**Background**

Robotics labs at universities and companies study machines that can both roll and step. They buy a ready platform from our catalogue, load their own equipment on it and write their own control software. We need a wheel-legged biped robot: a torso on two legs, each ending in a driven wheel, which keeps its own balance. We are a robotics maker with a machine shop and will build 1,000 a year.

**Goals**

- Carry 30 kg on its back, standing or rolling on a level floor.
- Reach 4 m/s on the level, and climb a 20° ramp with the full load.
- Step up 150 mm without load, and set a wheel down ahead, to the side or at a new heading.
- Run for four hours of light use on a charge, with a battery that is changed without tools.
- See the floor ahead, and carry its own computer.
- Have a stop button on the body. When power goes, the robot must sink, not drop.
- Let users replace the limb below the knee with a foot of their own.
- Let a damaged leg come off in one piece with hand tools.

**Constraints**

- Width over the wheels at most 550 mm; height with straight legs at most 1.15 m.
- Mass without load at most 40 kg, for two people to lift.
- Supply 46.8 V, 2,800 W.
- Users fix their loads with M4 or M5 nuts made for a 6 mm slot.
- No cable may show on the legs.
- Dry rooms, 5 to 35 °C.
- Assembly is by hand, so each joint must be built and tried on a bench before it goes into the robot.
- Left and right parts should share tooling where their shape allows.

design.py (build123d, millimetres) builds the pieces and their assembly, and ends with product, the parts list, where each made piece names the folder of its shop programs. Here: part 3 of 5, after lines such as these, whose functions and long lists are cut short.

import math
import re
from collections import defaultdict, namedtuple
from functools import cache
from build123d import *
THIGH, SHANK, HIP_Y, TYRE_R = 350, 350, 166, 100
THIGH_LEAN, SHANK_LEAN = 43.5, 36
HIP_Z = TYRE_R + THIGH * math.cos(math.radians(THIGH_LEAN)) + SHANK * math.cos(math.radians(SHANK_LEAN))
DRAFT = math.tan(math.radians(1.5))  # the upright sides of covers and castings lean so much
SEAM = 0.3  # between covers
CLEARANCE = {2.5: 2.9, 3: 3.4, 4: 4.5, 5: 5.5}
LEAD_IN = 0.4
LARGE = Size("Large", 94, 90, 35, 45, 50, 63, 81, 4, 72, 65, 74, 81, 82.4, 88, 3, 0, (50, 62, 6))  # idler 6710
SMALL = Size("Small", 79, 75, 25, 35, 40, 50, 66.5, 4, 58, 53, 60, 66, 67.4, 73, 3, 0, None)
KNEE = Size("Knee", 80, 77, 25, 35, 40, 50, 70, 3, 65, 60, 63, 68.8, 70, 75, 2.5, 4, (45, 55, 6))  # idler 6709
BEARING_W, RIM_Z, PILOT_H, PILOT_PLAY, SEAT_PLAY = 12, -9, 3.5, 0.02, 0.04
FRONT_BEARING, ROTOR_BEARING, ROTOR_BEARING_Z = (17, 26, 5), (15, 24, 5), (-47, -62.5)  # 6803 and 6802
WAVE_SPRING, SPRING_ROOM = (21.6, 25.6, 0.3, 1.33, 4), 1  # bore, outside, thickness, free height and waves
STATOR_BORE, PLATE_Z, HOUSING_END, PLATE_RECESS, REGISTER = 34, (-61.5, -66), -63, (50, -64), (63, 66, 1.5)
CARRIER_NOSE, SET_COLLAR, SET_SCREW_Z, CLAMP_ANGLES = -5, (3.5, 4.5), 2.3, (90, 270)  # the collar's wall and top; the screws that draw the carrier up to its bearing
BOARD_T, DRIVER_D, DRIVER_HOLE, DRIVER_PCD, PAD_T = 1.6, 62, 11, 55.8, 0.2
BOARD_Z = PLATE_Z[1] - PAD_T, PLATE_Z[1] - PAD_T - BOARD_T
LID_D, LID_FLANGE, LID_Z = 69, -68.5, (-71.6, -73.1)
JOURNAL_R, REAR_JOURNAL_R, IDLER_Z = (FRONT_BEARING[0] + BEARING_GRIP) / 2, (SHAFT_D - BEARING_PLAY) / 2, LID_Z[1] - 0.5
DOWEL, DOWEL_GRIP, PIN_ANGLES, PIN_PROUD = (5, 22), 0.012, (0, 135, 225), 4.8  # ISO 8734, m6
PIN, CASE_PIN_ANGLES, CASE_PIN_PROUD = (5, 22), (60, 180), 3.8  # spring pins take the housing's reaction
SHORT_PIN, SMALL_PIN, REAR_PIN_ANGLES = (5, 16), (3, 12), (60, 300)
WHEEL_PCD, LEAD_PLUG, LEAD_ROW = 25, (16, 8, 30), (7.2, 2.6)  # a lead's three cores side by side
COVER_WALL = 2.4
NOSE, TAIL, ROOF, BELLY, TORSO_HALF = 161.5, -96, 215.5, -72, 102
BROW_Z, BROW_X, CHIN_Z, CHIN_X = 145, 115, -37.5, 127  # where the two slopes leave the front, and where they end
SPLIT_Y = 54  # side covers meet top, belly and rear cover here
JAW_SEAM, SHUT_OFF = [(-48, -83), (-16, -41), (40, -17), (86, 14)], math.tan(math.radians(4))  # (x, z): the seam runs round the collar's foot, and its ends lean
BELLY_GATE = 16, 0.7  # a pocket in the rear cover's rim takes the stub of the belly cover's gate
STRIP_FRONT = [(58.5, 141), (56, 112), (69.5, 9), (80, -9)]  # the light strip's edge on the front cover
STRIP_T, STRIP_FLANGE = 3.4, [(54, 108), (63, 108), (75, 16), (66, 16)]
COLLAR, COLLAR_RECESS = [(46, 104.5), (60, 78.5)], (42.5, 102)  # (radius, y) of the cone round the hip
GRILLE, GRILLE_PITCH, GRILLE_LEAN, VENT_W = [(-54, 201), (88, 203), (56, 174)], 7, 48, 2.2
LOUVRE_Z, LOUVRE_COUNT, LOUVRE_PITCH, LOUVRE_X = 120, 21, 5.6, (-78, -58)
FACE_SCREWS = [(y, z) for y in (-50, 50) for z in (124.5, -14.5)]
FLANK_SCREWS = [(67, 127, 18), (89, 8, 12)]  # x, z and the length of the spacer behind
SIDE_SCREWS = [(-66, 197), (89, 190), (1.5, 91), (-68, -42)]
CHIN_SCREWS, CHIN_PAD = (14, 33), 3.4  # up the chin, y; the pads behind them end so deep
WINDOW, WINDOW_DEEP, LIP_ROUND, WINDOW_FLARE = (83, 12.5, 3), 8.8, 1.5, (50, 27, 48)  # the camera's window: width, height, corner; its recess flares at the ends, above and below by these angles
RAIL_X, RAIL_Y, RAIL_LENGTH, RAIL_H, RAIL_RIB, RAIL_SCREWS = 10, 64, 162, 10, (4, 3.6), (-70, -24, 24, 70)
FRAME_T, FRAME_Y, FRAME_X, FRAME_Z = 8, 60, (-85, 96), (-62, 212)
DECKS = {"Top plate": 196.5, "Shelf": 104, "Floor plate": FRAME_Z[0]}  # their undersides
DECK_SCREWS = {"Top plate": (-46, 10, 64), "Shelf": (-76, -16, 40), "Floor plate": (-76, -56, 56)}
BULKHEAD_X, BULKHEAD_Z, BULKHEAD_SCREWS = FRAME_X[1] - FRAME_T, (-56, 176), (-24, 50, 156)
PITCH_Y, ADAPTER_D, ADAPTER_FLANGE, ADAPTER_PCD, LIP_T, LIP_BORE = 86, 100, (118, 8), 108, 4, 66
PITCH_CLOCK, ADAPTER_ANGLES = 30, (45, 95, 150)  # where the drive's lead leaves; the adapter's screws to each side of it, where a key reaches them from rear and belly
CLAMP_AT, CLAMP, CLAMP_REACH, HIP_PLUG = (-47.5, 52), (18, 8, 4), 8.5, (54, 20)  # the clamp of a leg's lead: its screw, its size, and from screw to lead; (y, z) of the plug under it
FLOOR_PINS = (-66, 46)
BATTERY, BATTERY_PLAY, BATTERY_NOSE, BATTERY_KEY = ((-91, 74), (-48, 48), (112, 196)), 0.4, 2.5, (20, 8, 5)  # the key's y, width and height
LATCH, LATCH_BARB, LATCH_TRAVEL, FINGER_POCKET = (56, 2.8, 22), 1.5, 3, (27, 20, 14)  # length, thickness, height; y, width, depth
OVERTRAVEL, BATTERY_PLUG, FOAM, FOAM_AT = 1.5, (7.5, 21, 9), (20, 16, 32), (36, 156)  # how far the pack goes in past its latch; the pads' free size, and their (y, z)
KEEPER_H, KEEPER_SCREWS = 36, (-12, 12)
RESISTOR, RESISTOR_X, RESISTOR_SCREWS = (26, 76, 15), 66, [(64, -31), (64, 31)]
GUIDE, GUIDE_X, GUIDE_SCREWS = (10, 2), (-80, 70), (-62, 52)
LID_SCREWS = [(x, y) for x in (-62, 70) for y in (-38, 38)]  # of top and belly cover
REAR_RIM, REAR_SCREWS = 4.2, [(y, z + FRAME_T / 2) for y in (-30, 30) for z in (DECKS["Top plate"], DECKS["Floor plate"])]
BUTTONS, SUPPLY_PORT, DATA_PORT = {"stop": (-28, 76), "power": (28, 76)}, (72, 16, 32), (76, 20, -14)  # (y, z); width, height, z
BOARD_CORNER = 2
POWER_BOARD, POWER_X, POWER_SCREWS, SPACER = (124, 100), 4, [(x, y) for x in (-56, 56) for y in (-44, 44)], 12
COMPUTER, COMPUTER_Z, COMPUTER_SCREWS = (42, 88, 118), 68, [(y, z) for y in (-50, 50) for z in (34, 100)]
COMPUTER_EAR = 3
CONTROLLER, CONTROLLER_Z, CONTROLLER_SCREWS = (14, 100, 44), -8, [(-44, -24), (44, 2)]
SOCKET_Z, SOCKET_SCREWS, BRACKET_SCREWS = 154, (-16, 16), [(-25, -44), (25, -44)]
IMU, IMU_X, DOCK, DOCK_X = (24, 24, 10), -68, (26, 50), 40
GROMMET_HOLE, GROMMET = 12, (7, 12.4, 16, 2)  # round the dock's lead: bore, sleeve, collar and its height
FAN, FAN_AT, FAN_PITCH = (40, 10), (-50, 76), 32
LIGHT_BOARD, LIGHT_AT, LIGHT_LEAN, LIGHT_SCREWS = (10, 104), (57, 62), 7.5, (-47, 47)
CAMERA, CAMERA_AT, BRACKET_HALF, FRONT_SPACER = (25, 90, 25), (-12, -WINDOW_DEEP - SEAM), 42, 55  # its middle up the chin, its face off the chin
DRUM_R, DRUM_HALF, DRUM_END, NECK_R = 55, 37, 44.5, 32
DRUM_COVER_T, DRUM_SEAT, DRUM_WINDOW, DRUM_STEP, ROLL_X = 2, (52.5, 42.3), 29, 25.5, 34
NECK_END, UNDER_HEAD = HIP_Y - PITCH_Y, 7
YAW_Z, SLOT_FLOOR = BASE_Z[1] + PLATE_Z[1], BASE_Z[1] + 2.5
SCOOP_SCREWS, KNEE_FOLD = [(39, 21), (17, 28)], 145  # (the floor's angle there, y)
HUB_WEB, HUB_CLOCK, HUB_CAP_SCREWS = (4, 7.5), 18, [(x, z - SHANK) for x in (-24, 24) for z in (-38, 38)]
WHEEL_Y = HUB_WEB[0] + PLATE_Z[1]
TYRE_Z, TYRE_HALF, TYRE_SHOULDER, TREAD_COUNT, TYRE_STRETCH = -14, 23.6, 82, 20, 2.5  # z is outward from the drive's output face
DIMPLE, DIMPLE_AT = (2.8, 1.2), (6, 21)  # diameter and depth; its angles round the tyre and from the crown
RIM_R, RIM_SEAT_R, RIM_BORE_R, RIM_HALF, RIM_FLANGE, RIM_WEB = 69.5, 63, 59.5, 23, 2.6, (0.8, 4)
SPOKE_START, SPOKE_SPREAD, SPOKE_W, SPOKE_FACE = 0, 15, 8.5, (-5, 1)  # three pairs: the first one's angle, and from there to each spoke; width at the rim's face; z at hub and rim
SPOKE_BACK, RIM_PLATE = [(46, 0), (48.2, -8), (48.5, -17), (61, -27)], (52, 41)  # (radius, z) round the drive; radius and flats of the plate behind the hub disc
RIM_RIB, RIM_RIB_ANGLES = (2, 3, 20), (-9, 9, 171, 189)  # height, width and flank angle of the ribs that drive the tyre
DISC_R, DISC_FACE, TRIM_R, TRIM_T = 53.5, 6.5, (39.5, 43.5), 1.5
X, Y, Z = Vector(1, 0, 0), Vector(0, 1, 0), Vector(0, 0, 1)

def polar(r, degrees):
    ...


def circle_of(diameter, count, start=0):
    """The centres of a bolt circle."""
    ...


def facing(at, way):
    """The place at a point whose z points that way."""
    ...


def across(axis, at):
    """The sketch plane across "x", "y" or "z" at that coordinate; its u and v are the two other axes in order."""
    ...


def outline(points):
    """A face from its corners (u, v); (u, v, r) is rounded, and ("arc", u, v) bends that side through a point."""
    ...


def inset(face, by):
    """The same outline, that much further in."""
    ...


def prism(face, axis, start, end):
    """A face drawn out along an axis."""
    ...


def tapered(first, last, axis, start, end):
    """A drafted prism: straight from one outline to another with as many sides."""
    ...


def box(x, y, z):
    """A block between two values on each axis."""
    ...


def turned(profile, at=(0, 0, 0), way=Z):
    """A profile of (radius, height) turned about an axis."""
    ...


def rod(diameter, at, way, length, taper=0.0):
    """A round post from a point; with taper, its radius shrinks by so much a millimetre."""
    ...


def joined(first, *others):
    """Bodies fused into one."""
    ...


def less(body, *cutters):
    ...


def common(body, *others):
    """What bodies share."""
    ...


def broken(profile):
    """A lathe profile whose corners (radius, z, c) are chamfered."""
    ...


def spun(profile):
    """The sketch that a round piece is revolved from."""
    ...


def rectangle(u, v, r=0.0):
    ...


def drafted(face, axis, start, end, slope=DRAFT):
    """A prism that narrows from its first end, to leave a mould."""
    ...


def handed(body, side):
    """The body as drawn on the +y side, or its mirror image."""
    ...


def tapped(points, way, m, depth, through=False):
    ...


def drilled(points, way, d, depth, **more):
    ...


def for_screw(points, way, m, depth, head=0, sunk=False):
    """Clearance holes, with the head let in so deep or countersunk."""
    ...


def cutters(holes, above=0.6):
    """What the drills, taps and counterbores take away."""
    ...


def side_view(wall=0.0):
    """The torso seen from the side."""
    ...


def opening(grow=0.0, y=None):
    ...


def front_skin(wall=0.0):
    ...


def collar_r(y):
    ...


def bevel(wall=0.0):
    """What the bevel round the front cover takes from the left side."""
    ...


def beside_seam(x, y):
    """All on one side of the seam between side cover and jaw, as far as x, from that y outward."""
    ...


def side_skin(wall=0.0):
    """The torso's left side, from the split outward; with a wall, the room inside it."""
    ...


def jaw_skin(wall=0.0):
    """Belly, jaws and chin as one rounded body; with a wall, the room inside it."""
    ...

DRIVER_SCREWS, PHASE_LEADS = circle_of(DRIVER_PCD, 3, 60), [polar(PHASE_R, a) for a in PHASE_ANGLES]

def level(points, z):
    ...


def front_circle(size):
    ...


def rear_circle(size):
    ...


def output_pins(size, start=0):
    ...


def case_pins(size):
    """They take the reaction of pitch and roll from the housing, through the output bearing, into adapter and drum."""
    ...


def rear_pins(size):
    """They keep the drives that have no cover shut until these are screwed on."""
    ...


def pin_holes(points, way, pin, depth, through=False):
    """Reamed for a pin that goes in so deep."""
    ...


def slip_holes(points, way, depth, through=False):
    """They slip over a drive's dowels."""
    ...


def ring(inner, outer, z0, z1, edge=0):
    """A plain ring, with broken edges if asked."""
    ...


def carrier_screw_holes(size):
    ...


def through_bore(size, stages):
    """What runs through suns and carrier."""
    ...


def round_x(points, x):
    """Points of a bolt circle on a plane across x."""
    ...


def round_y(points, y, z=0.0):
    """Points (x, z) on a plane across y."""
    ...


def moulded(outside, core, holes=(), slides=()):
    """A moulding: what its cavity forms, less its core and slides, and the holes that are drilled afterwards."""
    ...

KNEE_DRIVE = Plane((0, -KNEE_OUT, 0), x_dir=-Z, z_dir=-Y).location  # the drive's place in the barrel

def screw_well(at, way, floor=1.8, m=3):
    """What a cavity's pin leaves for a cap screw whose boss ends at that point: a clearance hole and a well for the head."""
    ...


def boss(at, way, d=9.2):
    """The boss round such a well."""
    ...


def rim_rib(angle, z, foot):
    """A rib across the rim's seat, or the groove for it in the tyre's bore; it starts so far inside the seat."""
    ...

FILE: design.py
def rim_casting():
    """(outside, core): a channel for the tyre, and three pairs of spokes that reach it from a plate, deep in the gap round the hub disc."""
    near, far, (under, face), (r, flat) = TYRE_Z + RIM_HALF, TYRE_Z - RIM_HALF, RIM_WEB, RIM_PLATE
    gap = [(r + 0.8, face), (r + 1.2, SPOKE_FACE[0], 1), (RIM_BORE_R - 0.4, SPOKE_FACE[1], 1), (RIM_BORE_R - 0.1, near)]
    outside = turned([(0, face), *gap, (RIM_R, near), (RIM_R, near - RIM_FLANGE + 0.3), (RIM_SEAT_R, near - RIM_FLANGE), (RIM_SEAT_R, far + RIM_FLANGE),
                      (RIM_R, far + RIM_FLANGE - 0.3), (RIM_R, far), (0, far)])
    room = turned([(0, far - 1), (RIM_BORE_R + 0.6, far - 1), (RIM_BORE_R, near), (0, near)])
    lobe, pairs = 60 - math.degrees(math.acos(flat / r)), [SPOKE_START + 120 * k for k in range(3)]
    plate_edge = outline([p for a in pairs for p in (polar(r, a - lobe), ("arc", *polar(r, a)), polar(r, a + lobe))])
    pad = turned([(LARGE.pilot / 2 - 0.5, -0.5), (30, -0.5), (30, under), (LARGE.pilot / 2 - 0.5, under)])
    plate_ = less(drafted(plate_edge, "z", near + 1, under, SHUT_OFF), rod(LARGE.pilot - 1, (0, 0, under), Z, face, DRAFT))
    side = prism(outline([(SPOKE_BACK[0][0], near + 1), *SPOKE_BACK, (SPOKE_BACK[-1][0], near + 1)]), "y", -SPOKE_W, SPOKE_W)
    spoke = common(side, drafted(rectangle((flat, RIM_R), (-SPOKE_W / 2, SPOKE_W / 2)), "z", near + 1, far, SHUT_OFF))
    spokes = [spoke.rotate(Axis.Z, a + way * SPOKE_SPREAD) for a in pairs for way in (-1, 1)]
    ribs = [rim_rib(angle, (far + 1, near - 1), 1) for angle in RIM_RIB_ANGLES]
    return joined(outside, *ribs), less(room, plate_, pad, *spokes)


def rim_holes():
    return slip_holes(level(output_pins(LARGE), 0), Z, RIM_WEB[1], True)


def make_rim():
    outside, core = rim_casting()
    with BuildPart() as rim:
        add(outside)
        add(core, mode=Mode.SUBTRACT)
        add([rod(LARGE.pilot + 0.04, (0, 0, -1), Z, 8), rod(64, (0, 0, 0), -Z, 2)], mode=Mode.SUBTRACT)
        add(cutters(rim_holes()), mode=Mode.SUBTRACT)
    return rim.part


def hub_disc_profile():
    pilot = LARGE.pilot / 2 - PILOT_PLAY
    return broken([(0, DISC_FACE), (DISC_R, DISC_FACE, 1), (DISC_R, RIM_WEB[1]), (pilot, RIM_WEB[1]), (pilot, -2.5, LEAD_IN), (0, -2.5)])


def hub_disc_holes():
    return for_screw(level(circle_of(WHEEL_PCD, 6, 30), DISC_FACE), -Z, 4, DISC_FACE + 2.5, 5)


def make_hub_disc():
    """Centres the rim and clamps it against the output bearing, whose dowels drive it."""
    with BuildPart() as disc:
        revolve(spun(hub_disc_profile()), Axis.Z)
        add([*cutters(hub_disc_holes()), ring(2 * TRIM_R[0] - 0.3, 2 * TRIM_R[1] + 0.3, DISC_FACE - 1, DISC_FACE + 1)], mode=Mode.SUBTRACT)
    return disc.part


def make_trim_ring():
    return ring(2 * TRIM_R[0], 2 * TRIM_R[1], 0, TRIM_T)


def make_tyre():
    """Bought: a solid 200 x 50 scooter tyre with a dimpled chevron tread and a grooved bore; z = 0 is its middle. Its bore is drawn unstretched."""
    crown = (TYRE_HALF ** 2 + (TYRE_R - TYRE_SHOULDER) ** 2) / (2 * (TYRE_R - TYRE_SHOULDER))
    seat, bead = RIM_HALF - RIM_FLANGE, RIM_R + 0.1
    def groove(start, way, reach, sweep):
        """From the shoulder toward the crown, curving as it goes."""
        marks = []
        for t in (0, 0.3, 0.55, 0.8, 1):
            tilt = 74 - (74 - reach) * (1 - (1 - t) ** 1.7)
            r, z = polar(crown + 0.15, tilt)
            marks.append(Vector(*polar(TYRE_R - crown + r, start + sweep * t ** 1.9), way * z))
        path = Edge.make_spline(marks)
        return Solid.sweep(Face(Wire.make_polygon([Plane(path @ 0, z_dir=path % 0).from_local_coords(polar(1.35, a)) for a in (0, 90, 180, 270)])), Wire([path]))
    pitch, (angle, tilt) = 360 / TREAD_COUNT, DIMPLE_AT
    outward = [Vector(*polar(polar(1, tilt)[0], angle), way * polar(1, tilt)[1]) for way in (-1, 1)]
    dimples = [rod(DIMPLE[0], Vector(polar(TYRE_R - crown, angle)) + out * (crown - DIMPLE[1]), out, 2 * DIMPLE[1]) for out in outward]
    with BuildPart() as block:
        side = [(RIM_SEAT_R - TYRE_STRETCH, seat), (RIM_SEAT_R, seat), (bead, seat + 0.3), (bead, TYRE_HALF - 0.8), (TYRE_SHOULDER - 1, TYRE_HALF), (TYRE_SHOULDER, TYRE_HALF)]
        revolve(spun([*side, ("arc", TYRE_R, 0), *((r, -z) for r, z in side[::-1])]), Axis.Z, pitch)
        grooves = [groove(start, way, *shape) for way in (-1, 1) for start, *shape in ((3, 5, 26), (3 + pitch / 2, 31, 8))]
        add([g.rotate(Axis.Z, turn) for g in grooves for turn in (0, -pitch)] + dimples, mode=Mode.SUBTRACT)
        add(rim_rib(pitch / 2, (-TYRE_HALF, TYRE_HALF), TYRE_STRETCH + 1), mode=Mode.SUBTRACT)
    ends = block.part.faces().filter_by(GeomType.PLANE).sort_by(SortBy.AREA)[-2:]
    skin = [f.fix() for f in block.part.faces() if f not in ends]
    return Solid(Shell([f.rotate(Axis.Z, k * pitch) for f in skin for k in range(TREAD_COUNT)]))


# ---------------------------------------------------------------- frame
FRAME_OUT = FRAME_Y + FRAME_T
LIGHT_UP = Vector(-math.sin(math.radians(LIGHT_LEAN)), math.cos(math.radians(LIGHT_LEAN)))
LIGHT_POINTS = [(LIGHT_AT[0] + LIGHT_UP.X * k, LIGHT_AT[1] + LIGHT_UP.Y * k) for k in LIGHT_SCREWS]
FAN_POINTS = [(FAN_AT[0] + way * FAN_PITCH / 2, FAN_AT[1] + way * FAN_PITCH / 2) for way in (-1, 1)]
FRAME_POINTS = [(x, DECKS[deck] + FRAME_T / 2) for deck in DECKS for x in DECK_SCREWS[deck]] + [(BULKHEAD_X + FRAME_T / 2, z) for z in BULKHEAD_SCREWS]
FLOOR_PIN_POINTS = [(x, FRAME_Z[0] + FRAME_T / 2) for x in FLOOR_PINS]  # they bring both hip axes into line
BATTERY_Z = sum(BATTERY[2]) / 2
KEEPER_POINTS = [(FRAME_X[0] + FRAME_T / 2, BATTERY_Z + z) for z in KEEPER_SCREWS]


def adapter_points(start=0):
    return [polar(ADAPTER_PCD / 2, start + way * a) for way in (-1, 1) for a in ADAPTER_ANGLES]


def plate(edge, windows, plane, holes):
    """A frame plate: its outline, less windows, drawn out and drilled."""
    with BuildPart() as part:
        with BuildSketch(plane):
            add(edge)
            for window in windows:
                add(window, mode=Mode.SUBTRACT)
        extrude(amount=FRAME_T)
        add(cutters(holes), mode=Mode.SUBTRACT)
    return part.part


def disc(d, at):
    return Face(Wire.make_circle(d / 2, Plane((*at, 0))))


def side_plate_flat():
    (x0, x1), (z0, z1) = FRAME_X, FRAME_Z
    return (outline([(x0, z0, 2), (x1 - 26, z0, 8), (x1, z0 + 26, 8), (x1, z1, 2), (x0, z1, 2)]),
            [disc(ADAPTER_D + 0.3, (0, 0)), disc(FAN[0] - 5, FAN_AT), rectangle((-72, -14), (122, 186), 8), rectangle((-2, 56), (122, 186), 8), rectangle((12, 42), (66, 96), 6),
             rectangle((68, 82), (28, 114), 6), rectangle((68, 82), (138, 180), 6), rectangle((-77, -63), (-28, 44), 6)])


def side_plate_holes():
    small = [*SIDE_SCREWS, *(p[:2] for p in FLANK_SCREWS), *LIGHT_POINTS, *FAN_POINTS, CLAMP_AT]
    return (for_screw(round_y(FRAME_POINTS + adapter_points(PITCH_CLOCK), 0), Y, 4, FRAME_T) + tapped(round_y(small, 0), Y, 3, FRAME_T, True)
            + for_screw(round_y(KEEPER_POINTS, 0), Y, 3, FRAME_T) + pin_holes(round_y(FLOOR_PIN_POINTS, 0), Y, SMALL_PIN, FRAME_T, True)
            + tapped([(RAIL_X + x, FRAME_T / 2, FRAME_Z[1]) for x in RAIL_SCREWS], -Z, 4, 9.5))


def make_side_plate():
    return plate(*side_plate_flat(), across("y", FRAME_T), side_plate_holes())


def deck_flat(deck):
    windows = {"Top plate": [rectangle((-52, 4), (-42, 42), 8), rectangle((16, 60), (-42, 42), 8)],
               "Shelf": [rectangle((-70, -12), (-34, 34), 8), rectangle((0, 66), (-34, 34), 8)],
               "Floor plate": [rectangle((-48, 6), (-42, 42), 8), disc(GROMMET_HOLE, (DOCK_X, 0)), rectangle((14, 50), (27, 46), 3), rectangle((14, 50), (-46, -27), 3)]}[deck]
    return rectangle((FRAME_X[0], BULKHEAD_X - 8), (-FRAME_Y, FRAME_Y), 2), windows


GUIDE_Y = BATTERY[1][1] + 0.3
GUIDE_POINTS = [(x, way * (GUIDE_Y + 6)) for x in GUIDE_SCREWS for way in (-1, 1)]
POWER_POINTS = [(POWER_X + x, y) for x, y in POWER_SCREWS]
IMU_POINTS, DOCK_POINTS = [(IMU_X, y) for y in (-8, 8)], [(DOCK_X, y) for y in (-17, 17)]


def deck_holes(deck):
    """z = 0 is the deck's underside."""
    mid = FRAME_T / 2
    holes = [h for way in (-1, 1) for h in tapped([(x, way * FRAME_Y, mid) for x in DECK_SCREWS[deck]], -way * Y, 4, 9.2)]
    if deck == "Shelf":
        return holes + tapped(level(GUIDE_POINTS + POWER_POINTS, FRAME_T), -Z, 3, FRAME_T, True)
    holes += tapped(level(LID_SCREWS, FRAME_T), -Z, 3, FRAME_T, True) + tapped({(FRAME_X[0], y, mid) for y, _ in REAR_SCREWS}, X, 3, 7)
    if deck == "Floor plate":  # a driver reaches the power board's screws through four holes
        holes += for_screw(level(IMU_POINTS + DOCK_POINTS, FRAME_T), -Z, 3, FRAME_T) + drilled(level(POWER_POINTS, FRAME_T), -Z, 6, FRAME_T)
        holes += tapped(level(RESISTOR_SCREWS, FRAME_T), -Z, 3, FRAME_T, True)
        holes += [h for way in (-1, 1) for h in pin_holes([(x, way * FRAME_Y, mid) for x in FLOOR_PINS], -way * Y, SMALL_PIN, SMALL_PIN[1] / 2)]
    return holes


def make_deck(deck):
    return plate(*deck_flat(deck), Plane.XY, deck_holes(deck))


def bulkhead_flat():
    return rectangle((-FRAME_Y, FRAME_Y), BULKHEAD_Z, 2), [rectangle((-26, 26), (22, 98), 8), rectangle((-38, 38), (108, 138), 8), rectangle((-32, 32), (-36, 2), 8)]


SOCKET_POINTS = [(y, SOCKET_Z) for y in SOCKET_SCREWS]


def bulkhead_holes():
    """x = 0 is its rear face."""
    return ([h for way in (-1, 1) for h in tapped([(FRAME_T / 2, way * FRAME_Y, z) for z in BULKHEAD_SCREWS], -way * Y, 4, 9.2)] + tapped(round_x(FACE_SCREWS, 0), X, 2.5, FRAME_T, True)
            + tapped(round_x(COMPUTER_SCREWS, 0), X, 4, FRAME_T, True) + for_screw(round_x(CONTROLLER_SCREWS + SOCKET_POINTS + BRACKET_SCREWS, 0), X, 3, FRAME_T))


def make_bulkhead():
    return plate(*bulkhead_flat(), Plane.YZ, bulkhead_holes())


def keeper_flat():
    """(y, z) from the middle of the edge that lies on the side plate."""
    return rectangle((BATTERY[1][1] + BATTERY_PLAY - FRAME_Y, 0), (-KEEPER_H / 2, KEEPER_H / 2), 1), []


def keeper_holes():
    return tapped([(FRAME_T / 2, 0, z) for z in KEEPER_SCREWS], -Y, 3, 9)


def make_latch_keeper():
    """The battery's latch catches behind it."""
    return plate(*keeper_flat(), Plane.YZ, keeper_holes())


def adapter_profile():
    """In the pitch drive's coordinates."""
    r, face, (flange, thick), seat = ADAPTER_D / 2, FRAME_OUT - PITCH_Y, ADAPTER_FLANGE, LARGE.bearing / 2 + PILOT_PLAY
    return broken([(LIP_BORE / 2, LIP_T), (r - 0.1, LIP_T, 2), (r - 0.1, face + thick), (flange / 2, face + thick, LEAD_IN), (flange / 2, face), (r, face), (r, face - 4, LEAD_IN),
                   (LARGE.od / 2 + SEAT_PLAY, face - 4, LEAD_IN), (LARGE.od / 2 + SEAT_PLAY, RIM_Z + 0.5), (seat, RIM_Z + 0.5, LEAD_IN), (seat, 0), (LIP_BORE / 2, 0)])


def adapter_holes():
    thick = ADAPTER_FLANGE[1]
    return {"drive": for_screw(level(front_circle(LARGE), LIP_T), -Z, 4, LIP_T), "pins": pin_holes(level(case_pins(LARGE), LIP_T), -Z, PIN, LIP_T, True),
            "frame": tapped(level(adapter_points(), FRAME_OUT - PITCH_Y), Z, 4, thick, True)}


def make_adapter():
    """Holds a pitch drive in its side plate; it is screwed from inside the torso. The leg comes off here, with its pitch drive and the side cover."""
    with BuildPart() as adapter:
        revolve(spun(adapter_profile()), Axis.Z)
        add(cutters(sum(adapter_holes().values(), [])), mode=Mode.SUBTRACT)
    return adapter.part


def guide_holes():
    return for_screw([(x - sum(GUIDE_X) / 2, 6, GUIDE[1]) for x in GUIDE_SCREWS], -Z, 3, GUIDE[1])


def make_battery_guide():
    (leg, wall), length = GUIDE, GUIDE_X[1] - GUIDE_X[0]
    with BuildPart() as guide:
        with BuildSketch(Plane.YZ):
            Polygon((0, 0), (leg, 0), (leg, wall), (wall, wall), (wall, leg), (0, leg), align=None)
        extrude(amount=length / 2, both=True)
        add(cutters(guide_holes()), mode=Mode.SUBTRACT)
    return guide.part


CHIN_UP = Vector(NOSE - CHIN_X, 0, CHIN_Z - BELLY).normalized()
CHIN_OUT = Vector(CHIN_UP.Z, 0, -CHIN_UP.X)


def chin(up, out, y=0.0):
    """A point measured from the middle of the chin's face."""
    return Vector((NOSE + CHIN_X) / 2, y, (CHIN_Z + BELLY) / 2) + CHIN_UP * up + CHIN_OUT * out


CAMERA_BACK = CAMERA_AT[1] - CAMERA[0]


def bracket_section():
    """(x, z): a foot on the bulkhead, a pad behind the camera, and a nose over it that takes the chin screws."""
    foot, z, nose, half = FRAME_X[1], BRACKET_SCREWS[0][1], CHIN_SCREWS[0], 4.5
    marks = [(nose - half, CAMERA_BACK), (nose - half, -CHIN_PAD), (nose + half, -CHIN_PAD), (nose + half, -13), (nose - 1, -16), (nose - 1, CAMERA_BACK - 3.5)]
    on_pad = lambda out, height: (chin(0, out).X + height - chin(0, out).Z, height)
    return [(foot, z - half), on_pad(CAMERA_BACK, z - half), *((chin(*m).X, chin(*m).Z) for m in marks), on_pad(CAMERA_BACK - 3.5, z + half), (foot, z + half)]


def bracket_holes():
    return {"foot": tapped(round_x(BRACKET_SCREWS, FRAME_X[1]), X, 3, 5), "chin": tapped([chin(CHIN_SCREWS[0], -CHIN_PAD, way * CHIN_SCREWS[1]) for way in (-1, 1)], -CHIN_OUT, 3, 6.5),
            "camera": for_screw([chin(CAMERA_AT[0], CAMERA_BACK - 3.5, y) for y in (-22.5, 22.5)], CHIN_OUT, 3, 3.5)}


def make_camera_bracket():
    with BuildPart() as bracket:
        with BuildSketch(Plane.XZ):
            Polygon(*bracket_section(), align=None)
        extrude(amount=BRACKET_HALF, both=True)
        add(cutters(sum(bracket_holes().values(), [])), mode=Mode.SUBTRACT)
    return bracket.part


def rail_section():
    """(y outward, z): a 20 x 10 profile with the 6 mm T-slot for M4 and M5 nuts, a rib below and a lip outside."""
    (rib, deep), top = RAIL_RIB, RAIL_H
    slot = [(3.1, top), (3.1, top - 1.6), (6, top - 1.6), (6, top - 3.2), (2.8, 3.6)]
    return [(-rib, -deep), (rib, -deep), (rib, 0), (13.6, 0), (13.6, top - 0.6), (12.2, top - 0.6), (12.2, 1.4), (10, 1.4), (10, top - 0.8), (9.2, top), *slot,
            *((-y, z) for y, z in slot[::-1]), (-9.2, top), (-10, top - 0.8), (-10, 0), (-rib, 0)]


RAIL_PORTS, RAIL_PORT_D = [(-7, 3), (7, 3)], 3.3


def rail_holes():
    return {"top": for_screw([(x, 0, RAIL_H) for x in RAIL_SCREWS], -Z, 4, RAIL_H + RAIL_RIB[1], RAIL_H),
            "lip": drilled([(x, 13.6, 5.2) for x in (-75, 0, 75)], -Y, 2.5, 1.4)}


def make_rail():
    with BuildPart() as rail:
        with BuildSketch(Plane.YZ):
            Polygon(*rail_section(), align=None)
            with Locations(RAIL_PORTS):
                Circle(RAIL_PORT_D / 2, mode=Mode.SUBTRACT)
        extrude(amount=RAIL_LENGTH / 2, both=True)
        add(cutters(sum(rail_holes().values(), [])), mode=Mode.SUBTRACT)
    return rail.part


# ---------------------------------------------------------------- torso covers
def strip_zone(grow=0.0):
    """What the light strip takes from the front cover's outline."""
    return inset(outline([*STRIP_FRONT[:1], (*STRIP_FRONT[1], 30), (*STRIP_FRONT[2], 20), STRIP_FRONT[3], (30, STRIP_FRONT[3][1]), (30, STRIP_FRONT[0][1])]), -grow)


FACE_FEET = round_x(FACE_SCREWS, FRAME_X[1] + FRONT_SPACER)


def flank_feet(side):
    return [(x, side * (FRAME_OUT + spacer), z) for x, z, spacer in FLANK_SCREWS]


@cache
def front_cover_moulding():
    """(outside, core, slides): the flank screws' wells are cored from both sides."""
    outside = less(front_skin(), *(screw_well(p, X, 4, 2.5) for p in FACE_FEET))
    pads = [tapered(rectangle(sorted((y, y + side * 25)), (z - 4.6, z + 4.6)), rectangle(sorted((y - side * 0.5, y + side * 25)), (z - 5.1, z + 5.1)), "x", x - 5, x + 40).moved(Pos(0, side * 0.055, 0))
            for side in (-1, 1) for x, y, z in flank_feet(side)]
    room = less(front_skin(COVER_WALL), *(boss(p, X, 7.6) for p in FACE_FEET), *pads)
    behind = less(box((-10, 200), (-125, 125), (-100, 235)), less(prism(opening(), "y", -130, 130), prism(strip_zone(0.1), "y", -130, 130)))
    return outside, joined(room, behind), [screw_well(p, side * Y) for side in (-1, 1) for p in flank_feet(side)]


def make_front_cover():
    outside, core, slides = front_cover_moulding()
    return moulded(outside, core, slides=[Compound(slides)])


@cache
def light_strip_moulding():
    lens = common(front_skin(), tapered(strip_zone(0.05), strip_zone(-0.25), "y", 80, 105), tapered(opening(0.1), opening(-0.2), "y", 80, 105))
    flange = common(front_skin(COVER_WALL + 0.05), prism(outline(STRIP_FLANGE), "y", 80, 110))
    return joined(lens, flange), front_skin(STRIP_T)

def make_light_strip(side):
    outside, core = light_strip_moulding()
    return moulded(handed(outside, side), core)


def vents():
    """The slanted slots of the upper grille, and the louvres on the rear facet."""
    (x0, z0), (x1, z1), (x2, z2) = GRILLE
    down, slots = Vector(-polar(1, GRILLE_LEAN)[0], -polar(1, GRILLE_LEAN)[1]), []
    for k in range(1, int((x1 - x0) / GRILLE_PITCH) + 1):
        top = Vector(x0 + k * GRILLE_PITCH, z0 + (z1 - z0) * k * GRILLE_PITCH / (x1 - x0))
        slope = (z2 - z0) / (x2 - x0)
        length = (z0 + slope * (top.X - x0) - top.Y) / (down.Y - slope * down.X)
        slots.append(Pos(top + down * length / 2) * Rot(0, 0, GRILLE_LEAN) * rectangle((-length / 2 - 1.3, length / 2 + 1.3), (-VENT_W / 2, VENT_W / 2), 1))
    for k in range(LOUVRE_COUNT):
        z, short = LOUVRE_Z - k * LOUVRE_PITCH, max(0, 3 - k, k + 4 - LOUVRE_COUNT) * 2.2
        slots.append(rectangle((LOUVRE_X[0] + short, LOUVRE_X[1] - short), (z - VENT_W / 2, z + VENT_W / 2), 1))
    return [prism(slot, "y", 76, 110) for slot in slots]


SIDE_FEET = round_y(SIDE_SCREWS, FRAME_OUT)


@cache
def side_cover_moulding():
    (r, y), half = COLLAR_RECESS, RAIL_LENGTH / 2 + SEAM
    collar = turned([(0, 90), (NECK_R + 2.8, 90), (NECK_R + 3, y), (r, y), (r + 0.3, 110), (0, 110)], way=Y)
    outside = less(side_skin(), prism(opening(SEAM), "y", 40, 130), collar, *vents(), *(screw_well(p, Y) for p in SIDE_FEET))
    notch = drafted(rectangle((RAIL_X - half - 1, RAIL_X + half + 1), (ROOF - 5, ROOF + 2)), "y", SPLIT_Y - 1, RAIL_Y + RAIL_RIB[0] + SEAM, SHUT_OFF)
    return outside, joined(less(side_skin(COVER_WALL), *(boss(p, Y) for p in SIDE_FEET)), notch)


@cache
def side_cover():
    return moulded(*side_cover_moulding())


def make_side_cover(side):
    with BuildPart() as cover:
        add(handed(side_cover(), side), clean=False)
    return cover.part


def lid_holes(top):
    return for_screw(level(LID_SCREWS, ROOF - 0.2 if top else BELLY + 0.2), -Z if top else Z, 3, 11, sunk=True)


def top_cover_moulding():
    """The strip of the roof between the side covers."""
    band = drafted(rectangle((FRAME_X[0] + SEAM, NOSE + 5), (SEAM - SPLIT_Y, SPLIT_Y - SEAM)), "z", ROOF - 12, ROOF + 1, 0.01)
    room = less(prism(side_view(COVER_WALL), "y", -100, 100), *(rod(7, p, Z, 14, -DRAFT) for p in level(LID_SCREWS, DECKS["Top plate"] + FRAME_T)))
    return less(common(prism(side_view(), "y", -70, 70), band), prism(opening(SEAM), "y", -70, 70), *cutters(lid_holes(True))), room


def make_top_cover():
    return moulded(*top_cover_moulding())


def chin_holes():
    return for_screw([chin(CHIN_SCREWS[0], -0.6, way * CHIN_SCREWS[1]) for way in (-1, 1)], -CHIN_OUT, 3, CHIN_PAD - 0.6, sunk=True)


def camera_recess(wall=0.0):
    """It flares from the camera's window out through the chin; with a wall, the funnel round it."""
    (wide, high, corner), flares = WINDOW, [math.tan(math.radians(a)) for a in WINDOW_FLARE]
    wires = []
    for reach in (0 if wall else -0.1, 12):
        ends, above, below = (reach * flare + wall * math.hypot(1, flare) for flare in flares)
        mouth = rectangle((-wide / 2 - ends, wide / 2 + ends), (-high / 2 - below, high / 2 + above), corner + 0.7 * reach + wall)
        wires.append((Plane(chin(CAMERA_AT[0], reach - WINDOW_DEEP), x_dir=Y, z_dir=CHIN_OUT) * mouth).outer_wire())
    return Solid.make_loft(wires, ruled=True)


def belly_neighbours():
    """What front and side covers take of the belly's body, seams included."""
    y0, y1 = COLLAR[1][1] - 4, 125
    collar = turned([(0, y0), (collar_r(y0) + SEAM, y0), (collar_r(y1) + SEAM, y1), (0, y1)], way=Y)
    left = bevel(), collar, beside_seam(TAIL - 30, SPLIT_Y - SEAM).moved(Pos(0.7 * SEAM, 0, -0.7 * SEAM))
    return [prism(opening(SEAM), "y", -y1, y1), *(handed(body, side) for body in left for side in (-1, 1))]


@cache
def belly_cover_moulding():
    """The chin's funnel ends on the camera's face."""
    dock = rectangle((DOCK_X - DOCK[0] / 2 - 0.5, DOCK_X + DOCK[0] / 2 + 0.5), (-DOCK[1] / 2 - 0.5, DOCK[1] / 2 + 0.5), 3)
    recess, outside = camera_recess(), less(jaw_skin(), camera_recess()).solid()
    outside = outside.fillet(LIP_ROUND, [e for e in outside.edges() if all(body.shell().distance_to(e @ 0.5) < 0.01 for body in (recess, jaw_skin()))])
    for body in (*belly_neighbours(), drafted(dock, "z", BELLY - 1, BELLY + 4), *cutters(lid_holes(False))):
        outside = less(outside, body)
    bosses = [rod(7, p, -Z, 14, -DRAFT) for p in level(LID_SCREWS, DECKS["Floor plate"])]
    pads = [rod(8, chin(CHIN_SCREWS[0], -CHIN_PAD, way * CHIN_SCREWS[1]), CHIN_OUT, 2, -1.2) for way in (-1, 1)]
    return outside, less(jaw_skin(COVER_WALL), camera_recess(COVER_WALL), *bosses, *pads)


def make_belly_cover():
    return moulded(*belly_cover_moulding(), chin_holes())


REAR_FACE = FRAME_X[0] - COVER_WALL


def port_screws(port):
    width, _, z = port
    return [(way * (width / 2 + 6), z) for way in (-1, 1)]


def rear_cover_moulding():
    face, (_, (_, y1), (z0, z1)) = FRAME_X[0], BATTERY
    outside = common(prism(side_view(), "y", -70, 70), drafted(rectangle((SEAM - SPLIT_Y, SPLIT_Y - SEAM), (BELLY - 5, ROOF + 5)), "x", face, TAIL - 1))
    recess = drafted(rectangle((COVER_WALL - SPLIT_Y, SPLIT_Y - COVER_WALL), (BELLY + REAR_RIM, ROOF - REAR_RIM), 3), "x", TAIL - 1, REAR_FACE)
    (key, wide, high), side, top = BATTERY_KEY, y1 + BATTERY_PLAY, z1 + BATTERY_PLAY
    tooth = [(key - wide / 2 + 0.5, z0), (key - wide / 2 + 0.5, z0 + high - 0.5, 1), (key + wide / 2 - 0.5, z0 + high - 0.5, 1), (key + wide / 2 - 0.5, z0)]
    low, high, barb = BATTERY_Z - LATCH[2] / 2 - 1, BATTERY_Z + LATCH[2] / 2 + 1, side + LATCH_BARB + BATTERY_PLAY
    jamb = [(side, z0, 2), (side, low), (barb, low), (barb, high), (side, high), (side, top, 2)]
    battery = outline([*tooth, *jamb, *((-y, *rest) for y, *rest in jamb[::-1])])  # its sill is level with the shelf, and the barbs pass its notches
    windows = [battery, *(disc(16.2, at) for at in BUTTONS.values()),
               *(rectangle((-w / 2 - 0.3, w / 2 + 0.3), (z - h / 2 - 0.3, z + h / 2 + 0.3), 1) for w, h, z in (SUPPLY_PORT, DATA_PORT)),
               *(disc(CLEARANCE[3], at) for at in REAR_SCREWS + port_screws(SUPPLY_PORT) + port_screws(DATA_PORT)),
               *(rectangle((y - 1.1, y + 1.1), (-52, -36), 1) for y in range(-36, 37, 6))]
    pocket = drafted(rectangle((-BELLY_GATE[0] / 2, BELLY_GATE[0] / 2), (BELLY - 2, BELLY + COVER_WALL), 1), "x", face + 1, face - BELLY_GATE[1], SHUT_OFF)
    return less(outside, recess, *(prism(w, "x", REAR_FACE - 0.5, face + 1) for w in windows)), joined(box((face, face + 5), (-60, 60), (BELLY - 5, ROOF + 5)), pocket)


def make_rear_cover():
    return moulded(*rear_cover_moulding())


def flat_board(size, screws, hole):
    with BuildPart() as board:
        with BuildSketch():
            RectangleRounded(*size, BOARD_CORNER)
            with Locations(screws):
                Circle(hole / 2, mode=Mode.SUBTRACT)
        extrude(amount=BOARD_T)
    return board.part


def make_power_board():
    return flat_board(POWER_BOARD, POWER_SCREWS, 3.2)


def make_light_board():
    return flat_board(LIGHT_BOARD, [(0, y) for y in LIGHT_SCREWS], 3.2)


# ---------------------------------------------------------------- bought units of the torso, drawn in place
def unit(bodies, hollows=(), holes=()):
    with BuildPart() as part:
        add(bodies)
        if hollows or holes:
            add([*hollows, *cutters(holes, 0.1)], mode=Mode.SUBTRACT)
    return part.part


def battery_plug(grow=0.0):
    _, wide, high = BATTERY_PLUG
    return rectangle((-wide / 2 - grow, wide / 2 + grow), (SOCKET_Z - high / 2 - grow, SOCKET_Z + high / 2 + grow), 2)


def make_battery():
    """Each latch arm ends in a finger pocket: pinching the two frees the barbs. A groove off its middle keys it to the rear cover.
    It is pushed in past its latch, against two foam pads, which then hold the barbs on their keepers."""
    (x0, x1), (y0, y1), (z0, z1) = BATTERY
    (length, thick, high), (at, wide, deep), (key, key_w, key_h) = LATCH, FINGER_POCKET, BATTERY_KEY
    catch, tip, cup, low, top = FRAME_X[0] + FRAME_T, y1 + BATTERY_PLAY + LATCH_BARB, at - wide / 2 - 2, BATTERY_Z - high / 2, BATTERY_Z + high / 2
    with BuildPart() as pack:
        add(prism(rectangle((y0, y1), (z0, z1), 3), "x", x0, x1))
        chamfer(pack.faces().sort_by(Axis.X)[-1].edges(), BATTERY_NOSE)
        add(tapered(battery_plug(), battery_plug(-0.5), "x", x1, x1 + BATTERY_PLUG[0]))
        add(box((x0, x1), (key - key_w / 2, key + key_w / 2), (z0, z0 + key_h)), mode=Mode.SUBTRACT)
        for way in (-1, 1):
            plan = lambda *points: outline([(x, way * y) for x, y in points])
            room = plan((x0, y1), (x0, cup - LATCH_TRAVEL), (x0 + deep + 5, cup - LATCH_TRAVEL), (x0 + deep + 5, y1 - thick - LATCH_TRAVEL), (x0 + length, y1 - thick - LATCH_TRAVEL), (x0 + length, y1))
            arm = plan((x0, y1), (x0, cup), (x0 + deep + 2, cup), (x0 + deep + 2, y1 - thick), (x0 + length, y1 - thick), (x0 + length, y1), (catch + 8, y1), (catch + 1, tip), (catch, tip), (catch, y1))
            add(prism(room, "z", low - 1, top + 1), mode=Mode.SUBTRACT)
            add(prism(arm, "z", low, top))
            add(prism(rectangle((way * at - wide / 2, way * at + wide / 2), (low + 1.5, top - 1.5), 3), "x", x0, x0 + deep), mode=Mode.SUBTRACT)
    return pack.part


UNIT_HOLES = {
    "Battery socket": tapped(round_x(SOCKET_POINTS, BULKHEAD_X), -X, 3, 6),
    "Computer": for_screw(round_x(COMPUTER_SCREWS, FRAME_X[1] + COMPUTER_EAR), -X, 4, COMPUTER_EAR),
    "Motion controller": tapped(round_x(CONTROLLER_SCREWS, BULKHEAD_X), -X, 3, 6),
    "Inertial unit": tapped(level(IMU_POINTS, FRAME_Z[0] + FRAME_T), Z, 3, 6),
    "Dock contacts": tapped(level(DOCK_POINTS, FRAME_Z[0]), -Z, 3, 6),
    "Depth camera": tapped([chin(CAMERA_AT[0], CAMERA_BACK, y) for y in (-22.5, 22.5)], CHIN_OUT, 3, 6),
    "Supply sockets": tapped(round_x(port_screws(SUPPLY_PORT), FRAME_X[0]), X, 3, 7),
    "Data sockets": tapped(round_x(port_screws(DATA_PORT), FRAME_X[0]), X, 3, 7)}


def make_battery_socket():
    """Its contacts float, and close over the last 4 mm of the plug's way and its overtravel."""
    face = BATTERY[0][1] + OVERTRAVEL
    mouth = tapered(battery_plug(1), battery_plug(0.3), "x", face, face + BATTERY_PLUG[0])
    return unit([box((face, BULKHEAD_X), (-22, 22), (SOCKET_Z - 9, SOCKET_Z + 9))], [mouth], UNIT_HOLES["Battery socket"])


def make_foam_pad():
    """Bought, and drawn at its free size: the pack squeezes it by 30 %."""
    thick, wide, high = FOAM
    return unit([box((-thick, 0), (-wide / 2, wide / 2), (-high / 2, high / 2))])


def make_cable_clamp():
    """Bought: it presses a lead's three cores on the plate. z = 0 is its foot, with the screw at the origin."""
    long, wide, high = CLAMP
    way = box((CLAMP_REACH - LEAD_ROW[0] / 2, CLAMP_REACH + LEAD_ROW[0] / 2), (-wide, wide), (0, LEAD_ROW[1] - 0.1))
    return unit([prism(rectangle((-wide / 2, long - wide / 2), (-wide / 2, wide / 2), 1), "z", 0, high)], [way], for_screw([(0, 0, high)], -Z, 3, high))


def make_computer():
    (deep, wide, high), x = COMPUTER, FRAME_X[1]
    fins = [box((x + deep - 12, x + deep + 1), (y - 2, y + 2), (COMPUTER_Z - high, COMPUTER_Z + high)) for y in range(-36, 37, 6)]
    ears = [prism(rectangle(sorted((0, 1.1 * y)), (z - 6, z + 6), 2), "x", x, x + COMPUTER_EAR) for y, z in COMPUTER_SCREWS]
    return unit([box((x, x + deep), (-wide / 2, wide / 2), (COMPUTER_Z - high / 2, COMPUTER_Z + high / 2)), *ears], fins, UNIT_HOLES["Computer"])


def make_controller():
    deep, wide, high = CONTROLLER
    return unit([prism(rectangle((-wide / 2, wide / 2), (CONTROLLER_Z - high / 2, CONTROLLER_Z + high / 2), 3), "x", BULKHEAD_X - deep, BULKHEAD_X)], holes=UNIT_HOLES["Motion controller"])


def make_inertial_unit():
    z = FRAME_Z[0] + FRAME_T
    return unit([prism(rectangle((IMU_X - IMU[0] / 2, IMU_X + IMU[0] / 2), (-IMU[1] / 2, IMU[1] / 2), 2), "z", z, z + IMU[2])], holes=UNIT_HOLES["Inertial unit"])


def make_brake_resistor():
    """Its finned housing lies on the floor plate, which takes its heat."""
    (wide, long, high), z = RESISTOR, FRAME_Z[0] + FRAME_T
    across_ = RESISTOR_X - wide / 2, RESISTOR_X + wide / 2
    fins = [box((x - 1, x + 1), (-long, long), (z + high - 2, z + high)) for x in range(RESISTOR_X - 9, RESISTOR_X + 10, 6)]
    return unit([box(across_, (-long / 2, long / 2), (z, z + 2.5)), box(across_, (12 - long / 2, long / 2 - 12), (z, z + high))], fins, for_screw(level(RESISTOR_SCREWS, z + 2.5), -Z, 3, 2.5))


def make_lead_plug():
    """A keyed plug and its socket, mated; the leads come in along z."""
    wide, thick, length = LEAD_PLUG
    halves = [prism(outline([(-w, -t), (w, -t), (w, t - 2), (w - 2, t), (-w, t)]), "z", *ends) for w, t, ends in ((wide / 2, thick / 2, (-length / 2, 3)), (wide / 2 - 0.6, thick / 2 - 0.6, (3, length / 2)))]
    return unit(halves)


def make_grommet():
    """Bought, and drawn at its free size; z = 0 is the face that its collar lies on."""
    bore, sleeve, collar, height = GROMMET
    return turned([(bore / 2, 0.5 - FRAME_T), (sleeve / 2, 0.5 - FRAME_T), (sleeve / 2, 0), (collar / 2, 0), (collar / 2, height), (bore / 2, height)])


def make_dock_contacts():
    pads = [box((DOCK_X - 9, DOCK_X + 9), (y - 5, y + 5), (BELLY - 1, BELLY + 1)) for y in (-15, 0, 15)]
    return unit([prism(rectangle((DOCK_X - DOCK[0] / 2, DOCK_X + DOCK[0] / 2), (-DOCK[1] / 2, DOCK[1] / 2), 3), "z", BELLY, FRAME_Z[0])], pads, UNIT_HOLES["Dock contacts"])


def make_camera():
    deep, wide, high = CAMERA
    face = Plane(chin(*CAMERA_AT), x_dir=Y, z_dir=CHIN_OUT)
    lenses = [rod(d, face.from_local_coords((y, 0, -0.6)), CHIN_OUT, 1) for y, d in ((-32, 9), (-17, 7), (3, 5), (32, 7))]
    return unit([Solid.extrude(face * rectangle((-wide / 2, wide / 2), (-high / 2, high / 2), 10), CHIN_OUT * -deep)], lenses, UNIT_HOLES["Depth camera"])


def make_sockets(name, port, count):
    """A block of sockets behind the rear cover, whose nose comes through it."""
    (wide, high, z), x = port, FRAME_X[0]
    mouths = [box((x - 5, x + 10), (y - wide / count * 0.38, y + wide / count * 0.38), (z - high * 0.3, z + high * 0.3)) for y in ((k + 0.5) * wide / count - wide / 2 for k in range(count))]
    return unit([box((x, x + 20), (-wide / 2 - 10, wide / 2 + 10), (z - high / 2 - 2, z + high / 2 + 2)), prism(rectangle((-wide / 2, wide / 2), (z - high / 2, z + high / 2), 1), "x", x - 3.5, x)], mouths, UNIT_HOLES[name])


def make_button(mushroom):
    """For a 16 mm panel hole; the panel's face is z = 0."""
    head = [(10, 0), (10, 3), (6, 3), (6, 7), (12, 7), (12, 10), ("arc", 6.5, 12.4), (0, 13)] if mushroom else [(9.5, 0), (9.5, 1.2), (8.5, 2), (6.5, 2), (6.5, 1.5), (0, 1.5)]
    return unit([turned([(0, -26), (7, -26), (7, -12), (8, -12), (8, 0), *head])])


def make_panel_nut():
    with BuildPart() as nut:
        with BuildSketch():
            RegularPolygon(9.5, 6, major_radius=False)
            Circle(8, mode=Mode.SUBTRACT)
        extrude(amount=3)
    return nut.part


def make_fan():
    side, deep = FAN
    with BuildPart() as fan:
        with BuildSketch():
            RectangleRounded(side, side, 3)
            Circle(side / 2 - 1, mode=Mode.SUBTRACT)
            Circle(9)
            with GridLocations(FAN_PITCH, FAN_PITCH, 2, 2):
                Circle(1.7, mode=Mode.SUBTRACT)
            with PolarLocations(14, 7):
                Rectangle(12, 2.5, rotation=20)
        extrude(amount=deep)
    return fan.part


def make_antenna():
    return unit([box((-20, 20), (-5, 5), (-0.6, 0))])


def make_spacer(m, length):
    """A hexagon spacer with a stud; it stands on z = 0."""
    with BuildPart() as spacer:
        with BuildSketch():
            RegularPolygon(2.75 if m == 3 else 2.5, 6, major_radius=False)
        extrude(amount=length)
        add(rod(m, (0, 0, 0), -Z, 6))
        add(rod(m, (0, 0, length), -Z, 8.5), mode=Mode.SUBTRACT)
    return spacer.part


def make_screw(standard, m, length):
    """ISO4762 cap, ISO7380 button, ISO10642 countersunk or ISO4026 set screw, with its hexagon socket."""
    cap_d, r = {2.5: 4.5, 3: 5.5, 4: 7, 5: 8.5}[m], m / 2
    head, key = {"ISO4762": ([(r, 0), (cap_d / 2, 0), (cap_d / 2, 0.9 * m), (cap_d / 2 - 0.1 * m, m), (0, m)], {2.5: 2, 3: 2.5, 4: 3, 5: 4}[m]),
                 "ISO7380": ([(r, 0), (0.95 * m, 0), (0.95 * m, 0.1 * m), (0.75 * m, 0.35 * m), (0.42 * m, 0.55 * m), (0, 0.55 * m)], 2),
                 "ISO10642": ([(r, -0.62 * m), (1.12 * m, 0), (0, 0)], {2.5: 1.5, 3: 2}.get(m)), "ISO4026": ([(r, 0), (0, 0)], m / 2)}[standard]
    with BuildPart() as screw:
        revolve(spun([(0, -length), (r - 0.1 * m, -length), (r, 0.1 * m - length), *head]), Axis.Z)
        with BuildSketch(Plane.XY.offset(head[-1][1])):
            RegularPolygon(key / 2, 6, major_radius=False)
        extrude(amount=-0.45 * m, mode=Mode.SUBTRACT)
    return screw.part


# ---------------------------------------------------------------- assembly
PLACES, BODIES, JOINS, JOINTS, COUPLES, DRIVES, CABLES = defaultdict(list), defaultdict(list), [], [], [], [], []
HEADS = {"Cap": "ISO4762", "Button": "ISO7380", "Countersunk": "ISO10642", "Set": "ISO4026"}
SIDES = {"right": -1, "left": 1}
TORSO = Pos(0, 0, HIP_Z)


def point(place, p=(0, 0, 0)):
    return [round(v, 4) for v in (place * Pos(p)).position]


def direction(place, way):
    return [round(v, 6) for v in Plane(place).from_local_coords(Vector(way).normalized()) - place.position]


def frame(at, x_way, z_way):
    return Plane(at, x_dir=x_way, z_dir=z_way).location


def grip(pins, *copies):
    JOINS.extend([pin, copy, "press"] for pin in pins for copy in copies)


class Bench:
    """Where copies are put together, in order; the pieces are given in the coordinates of one place."""

    def __init__(self, place, body, name=None):
        self.place, self.body, self.name, self.steps = place, body, name, []

    def at(self, place, body=None):
        """The same bench, for pieces of another place or body."""
        other = Bench(place, body or self.body, self.name)
        other.steps = self.steps
        return other

    def copy(self, piece, place=Location(), body=None):
        PLACES[piece].append(self.place * place)
        BODIES[body or self.body].append(f"{piece}-{len(PLACES[piece])}")
        return BODIES[body or self.body][-1]

    def step(self, copies, way=None, travel=0):
        self.steps.append({"put": copies, **({"from": direction(self.place, way), "travel": travel} if way else {})})

    def fit(self, piece, way=None, travel=0, place=Location(), body=None, join=None):
        copy = self.copy(piece, place, body)
        self.step([copy], way, travel)
        if join:
            JOINS.append([copy, *join])
        return copy

    def take(self, group, way, travel):
        """Fits what was built on another bench."""
        self.steps.append({"group": group.name, "steps": group.steps})
        self.step([f"@{group.name}"], way, travel)

    def screw(self, head, m, length, seats, way=None, room=16):
        """Drives screws into holes, or at points along one way."""
        seats = [(h.at + h.way * (h.bore[1] if h.bore else 0), h.way) for h in seats] if way is None else [(p, way) for p in seats]
        for out in dict.fromkeys(tuple(-w) for _, w in seats):
            self.step([self.copy(f"{head} screw M{m}x{length:g}", facing(p, -w)) for p, w in seats if tuple(-w) == out], out, length + room)

    def pins(self, pin, points, way, proud, into, room=4, kind="Spring pin"):
        """Drives pins in along a way, until they stand so far proud of the points."""
        copies = [self.copy(f"{kind} {pin[0]}x{pin[1]}", facing(Vector(p) - way * proud, way)) for p in points]
        self.step(copies, -way, pin[1] + room)
        grip(copies, *into)
        return copies

    def spacers(self, m, length, points, way):
        self.step([self.copy(f"Spacer M{m}x{length}", facing(p, way)) for p in points], way, 10)


# Standing as drawn with 30 kg, each knee holds 59 N m; its rated torque is reached where the shanks lean 40 degrees, and a deeper crouch is for short times only.
Drive = namedtuple("Drive", "size stages ratio rated peak speed range")
AXES = {"pitch": Drive(LARGE, 2, 20, 50, 150, 800, [-135 - THIGH_LEAN, 135 - THIGH_LEAN]), "roll": Drive(LARGE, 2, 20, 50, 150, 800, [-20, 180]),
        "yaw": Drive(SMALL, 2, 25, 30, 60, 800, [-45, 200]), "knee": Drive(KNEE, 2, 35.56, 65, 160, 800, [THIGH_LEAN + SHANK_LEAN - KNEE_FOLD, THIGH_LEAN + SHANK_LEAN]),
        "wheel": Drive(LARGE, 1, 6, 15.5, 30, 2860, None)}


def build_drive(leg, axis, case, output, case_body, output_body, way):
    """A drive on a bench of its own, with its joint; way is the joint's positive axis along the drive's z. Gives the bench, and the pins of its case."""
    spec, name = AXES[axis], f"{leg} {axis}"
    size, kind, rotor = spec.size, "Wheel" if spec.stages == 1 else spec.size.name, f"{name} rotor"
    bench, back = Bench(case, case_body, f"{name} drive"), Pos(0, 0, -size.longer)
    out, rear = bench.at(output, output_body), bench.at(case * back)
    carrier = bench.fit(f"{size.name} stator carrier")
    front_seat, rear_seat = (Pos(0, 0, z) for z in ROTOR_BEARING_Z)
    fixed = [rear.copy("Rotor bearing inner ring", rear_seat, rotor), rear.copy("Rotor bearing outer ring", rear_seat)]
    bench.step(fixed, -Z, 12)
    JOINS.append([fixed[1], carrier, "press"])
    stator = bench.fit(f"{size.name} stator", Z, 40, join=(carrier, "glue"))
    bench.fit("Wave spring", Z, 12, front_seat * Pos(0, 0, -SPRING_ROOM))
    spindle = Bench(case, rotor, rotor)
    shaft = spindle.fit(f"{size.name} rotor shaft")
    sliding = [spindle.copy("Front rotor bearing inner ring", front_seat), spindle.copy("Front rotor bearing outer ring", front_seat, case_body)]
    spindle.step(sliding, -Z, 30)
    magnets = spindle.fit(f"{size.name} magnet ring", Z, 35, join=(shaft, "glue"))
    sun = spindle.fit(f"{kind} sun", Z, 12, join=(shaft, "press"))
    bench.take(spindle, Z, 40)
    JOINS.extend([[sliding[0], shaft, "press"], [fixed[0], shaft, "glue"]])
    rear.fit("Rotor encoder disc", -Z, 10, body=rotor, join=(shaft, "glue"))
    rear.fit("Thermal pad", -Z, 10, Pos(0, 0, BOARD_Z[0]))
    rear.fit("Driver board", -Z, 10, Pos(0, 0, BOARD_Z[0]) * Rot(180, 0, 0), join=(stator, "solder"))
    rear.screw("Cap", 2.5, 5, level(DRIVER_SCREWS, BOARD_Z[1]), Z)
    housing = bench.fit("Knee barrel", Z, 55, KNEE_DRIVE.inverse()) if size is KNEE else bench.fit(f"{size.name} housing", Z, 50)
    if axis in ("yaw", "wheel"):
        rear.pins(SMALL_PIN, level(rear_pins(size), PLATE_Z[1]), Z, 0, (carrier, housing))
    bench.fit(f"{kind} ring gear", Z, 30, join=(housing, "press"))
    flange = Bench(output, output_body, f"{name} output")  # built apart, so that the carrier lies on the press's anvil for its dowels
    planets = flange.fit(f"{kind} planet carrier")
    rings = [bench.copy(f"{size.name} output bearing outer ring"), flange.copy(f"{size.name} output bearing inner ring")]
    flange.step(rings, Z, 15)
    flange.pins(DOWEL, level(output_pins(size), 0), -Z, CASE_PIN_PROUD if axis == "wheel" else PIN_PROUD, (rings[1], planets), kind="Dowel")
    if spec.stages == 2:
        flange.screw("Cap", 3, 16, carrier_screw_holes(size))
    bench.take(flange, Z, 50)
    pins = []
    if axis in ("pitch", "roll"):
        pins = bench.pins(PIN, level(case_pins(size), 0), -Z, CASE_PIN_PROUD, (rings[0], housing))
    else:
        bench.screw("Cap", size.front_m, 16, level(front_circle(size), -size.front_m - 0.4), -Z)
    if spec.stages == 2:
        encoder = Bench(output, output_body, f"{name} encoder")
        tube = encoder.fit("Encoder rod" if size is KNEE else "Cable tube")
        encoder.fit("Knee encoder disc" if size is KNEE else "Output encoder disc", -Z, 10, back, join=(tube, "glue"))
        if axis in ("pitch", "yaw"):
            encoder.fit("Tube liner", -Z, 80, join=(tube, "glue"))
        out.take(encoder, -Z, 90)
        out.screw("Set", 3, 3, [(-through_bore(size, 2) / 2 - 3, 0, SET_SCREW_Z)], X, 3)
    if axis not in ("yaw", "wheel"):
        cover = rear.fit(f"{size.name} drive cover", -Z, 10)
        rear.screw("Cap", size.rear_m, 4 * size.rear_m, level(rear_circle(size), LID_FLANGE), Z)
    if axis in ("roll", "knee"):
        seat = back * Pos(0, 0, IDLER_Z - size.idler[2])
        bench.step([bench.copy(f"{size.name} idler inner ring", seat), out.copy(f"{size.name} idler outer ring", seat)], -Z, 10)
        JOINS.append([BODIES[case_body][-1], cover, "press"])
    hinge = {"type": "hinge", "at": point(case), "axis": direction(case, Z * way)}
    on, moves = (output_body, case_body) if axis == "knee" else (case_body, output_body)
    JOINTS.append({"name": name, "on": on, "moves": moves, **hinge, **({"range": spec.range} if spec.range else {})})
    JOINTS.append({"name": rotor, "on": case_body, "moves": rotor, **hinge})
    COUPLES.append({"follows": rotor, "drive": name, "ratio": -spec.ratio if axis == "knee" else spec.ratio, "between": [sun, planets], "unit": True})
    DRIVES.append({"joint": name, "by": [stator, magnets], "rated": spec.rated, "peak": spec.peak, "speed": spec.speed})
    return bench, pins


def hip(side):
    return Pos(0, side * HIP_Y, HIP_Z) * Rot(0, THIGH_LEAN, 0)


def leg_frames(side):
    """The places of drum, thigh and shank; the left leg uses the right one's drum and shank, turned round."""
    turn = Rot(0, 0, 90 + 90 * side)
    knee = hip(side) * Pos(0, 0, -THIGH)
    return hip(side) * Rot(90 + 90 * side, 0, 0), hip(side) * turn, knee * Rot(0, -THIGH_LEAN - SHANK_LEAN, 0) * turn

def drive_frames(side):
    """For each axis: the place of the drive's case, and of its output."""
    drum, thigh, shank = leg_frames(side)
    yaw, wheel = hip(side) * frame((0, 0, YAW_Z), -X, -Z), shank * frame((0, WHEEL_Y, -SHANK), (polar(1, HUB_CLOCK + 90)[0], 0, polar(1, HUB_CLOCK + 90)[1]), -Y)
    return {"pitch": (TORSO * frame((0, side * PITCH_Y, 0), X.rotate(Axis.Y, -PITCH_CLOCK), side * Y), drum * frame((0, NECK_END, 0), X, -Y)),
            "roll": (drum * frame((ROLL_X, 0, 0), Y, X), hip(side) * frame((ROLL_X, 0, 0), Z, X)), "yaw": (yaw, yaw),
            "knee": (shank * KNEE_DRIVE, thigh * Pos(0, 0, -THIGH) * KNEE_DRIVE), "wheel": (wheel, frame(wheel.position, X, side * Y))}


def build_side(bench, leg, side):
    """A side plate with its pitch drive, and the keeper of the battery's latch."""
    drive, pins = build_drive(leg, "pitch", *drive_frames(side)["pitch"], "torso", f"{leg} drum", side)
    grip(pins, drive.fit("Leg adapter", Z, 30))
    drive.screw("Cap", 4, 25, adapter_holes()["drive"])
    bench.fit("Side plate", place=Pos(0, min(side * FRAME_Y, side * FRAME_OUT), 0))
    bench.take(drive, side * Y, 90)
    bench.screw("Cap", 4, 16, round_y(adapter_points(PITCH_CLOCK), side * FRAME_Y), side * Y)
    bench.fit("Latch keeper", -side * Y, 15, Pos(FRAME_X[0], side * FRAME_Y, BATTERY_Z) * Rot(90 - 90 * side, 0, 0))
    bench.screw("Cap", 3, 16, round_y(KEEPER_POINTS, side * FRAME_OUT), -side * Y)
    return bench
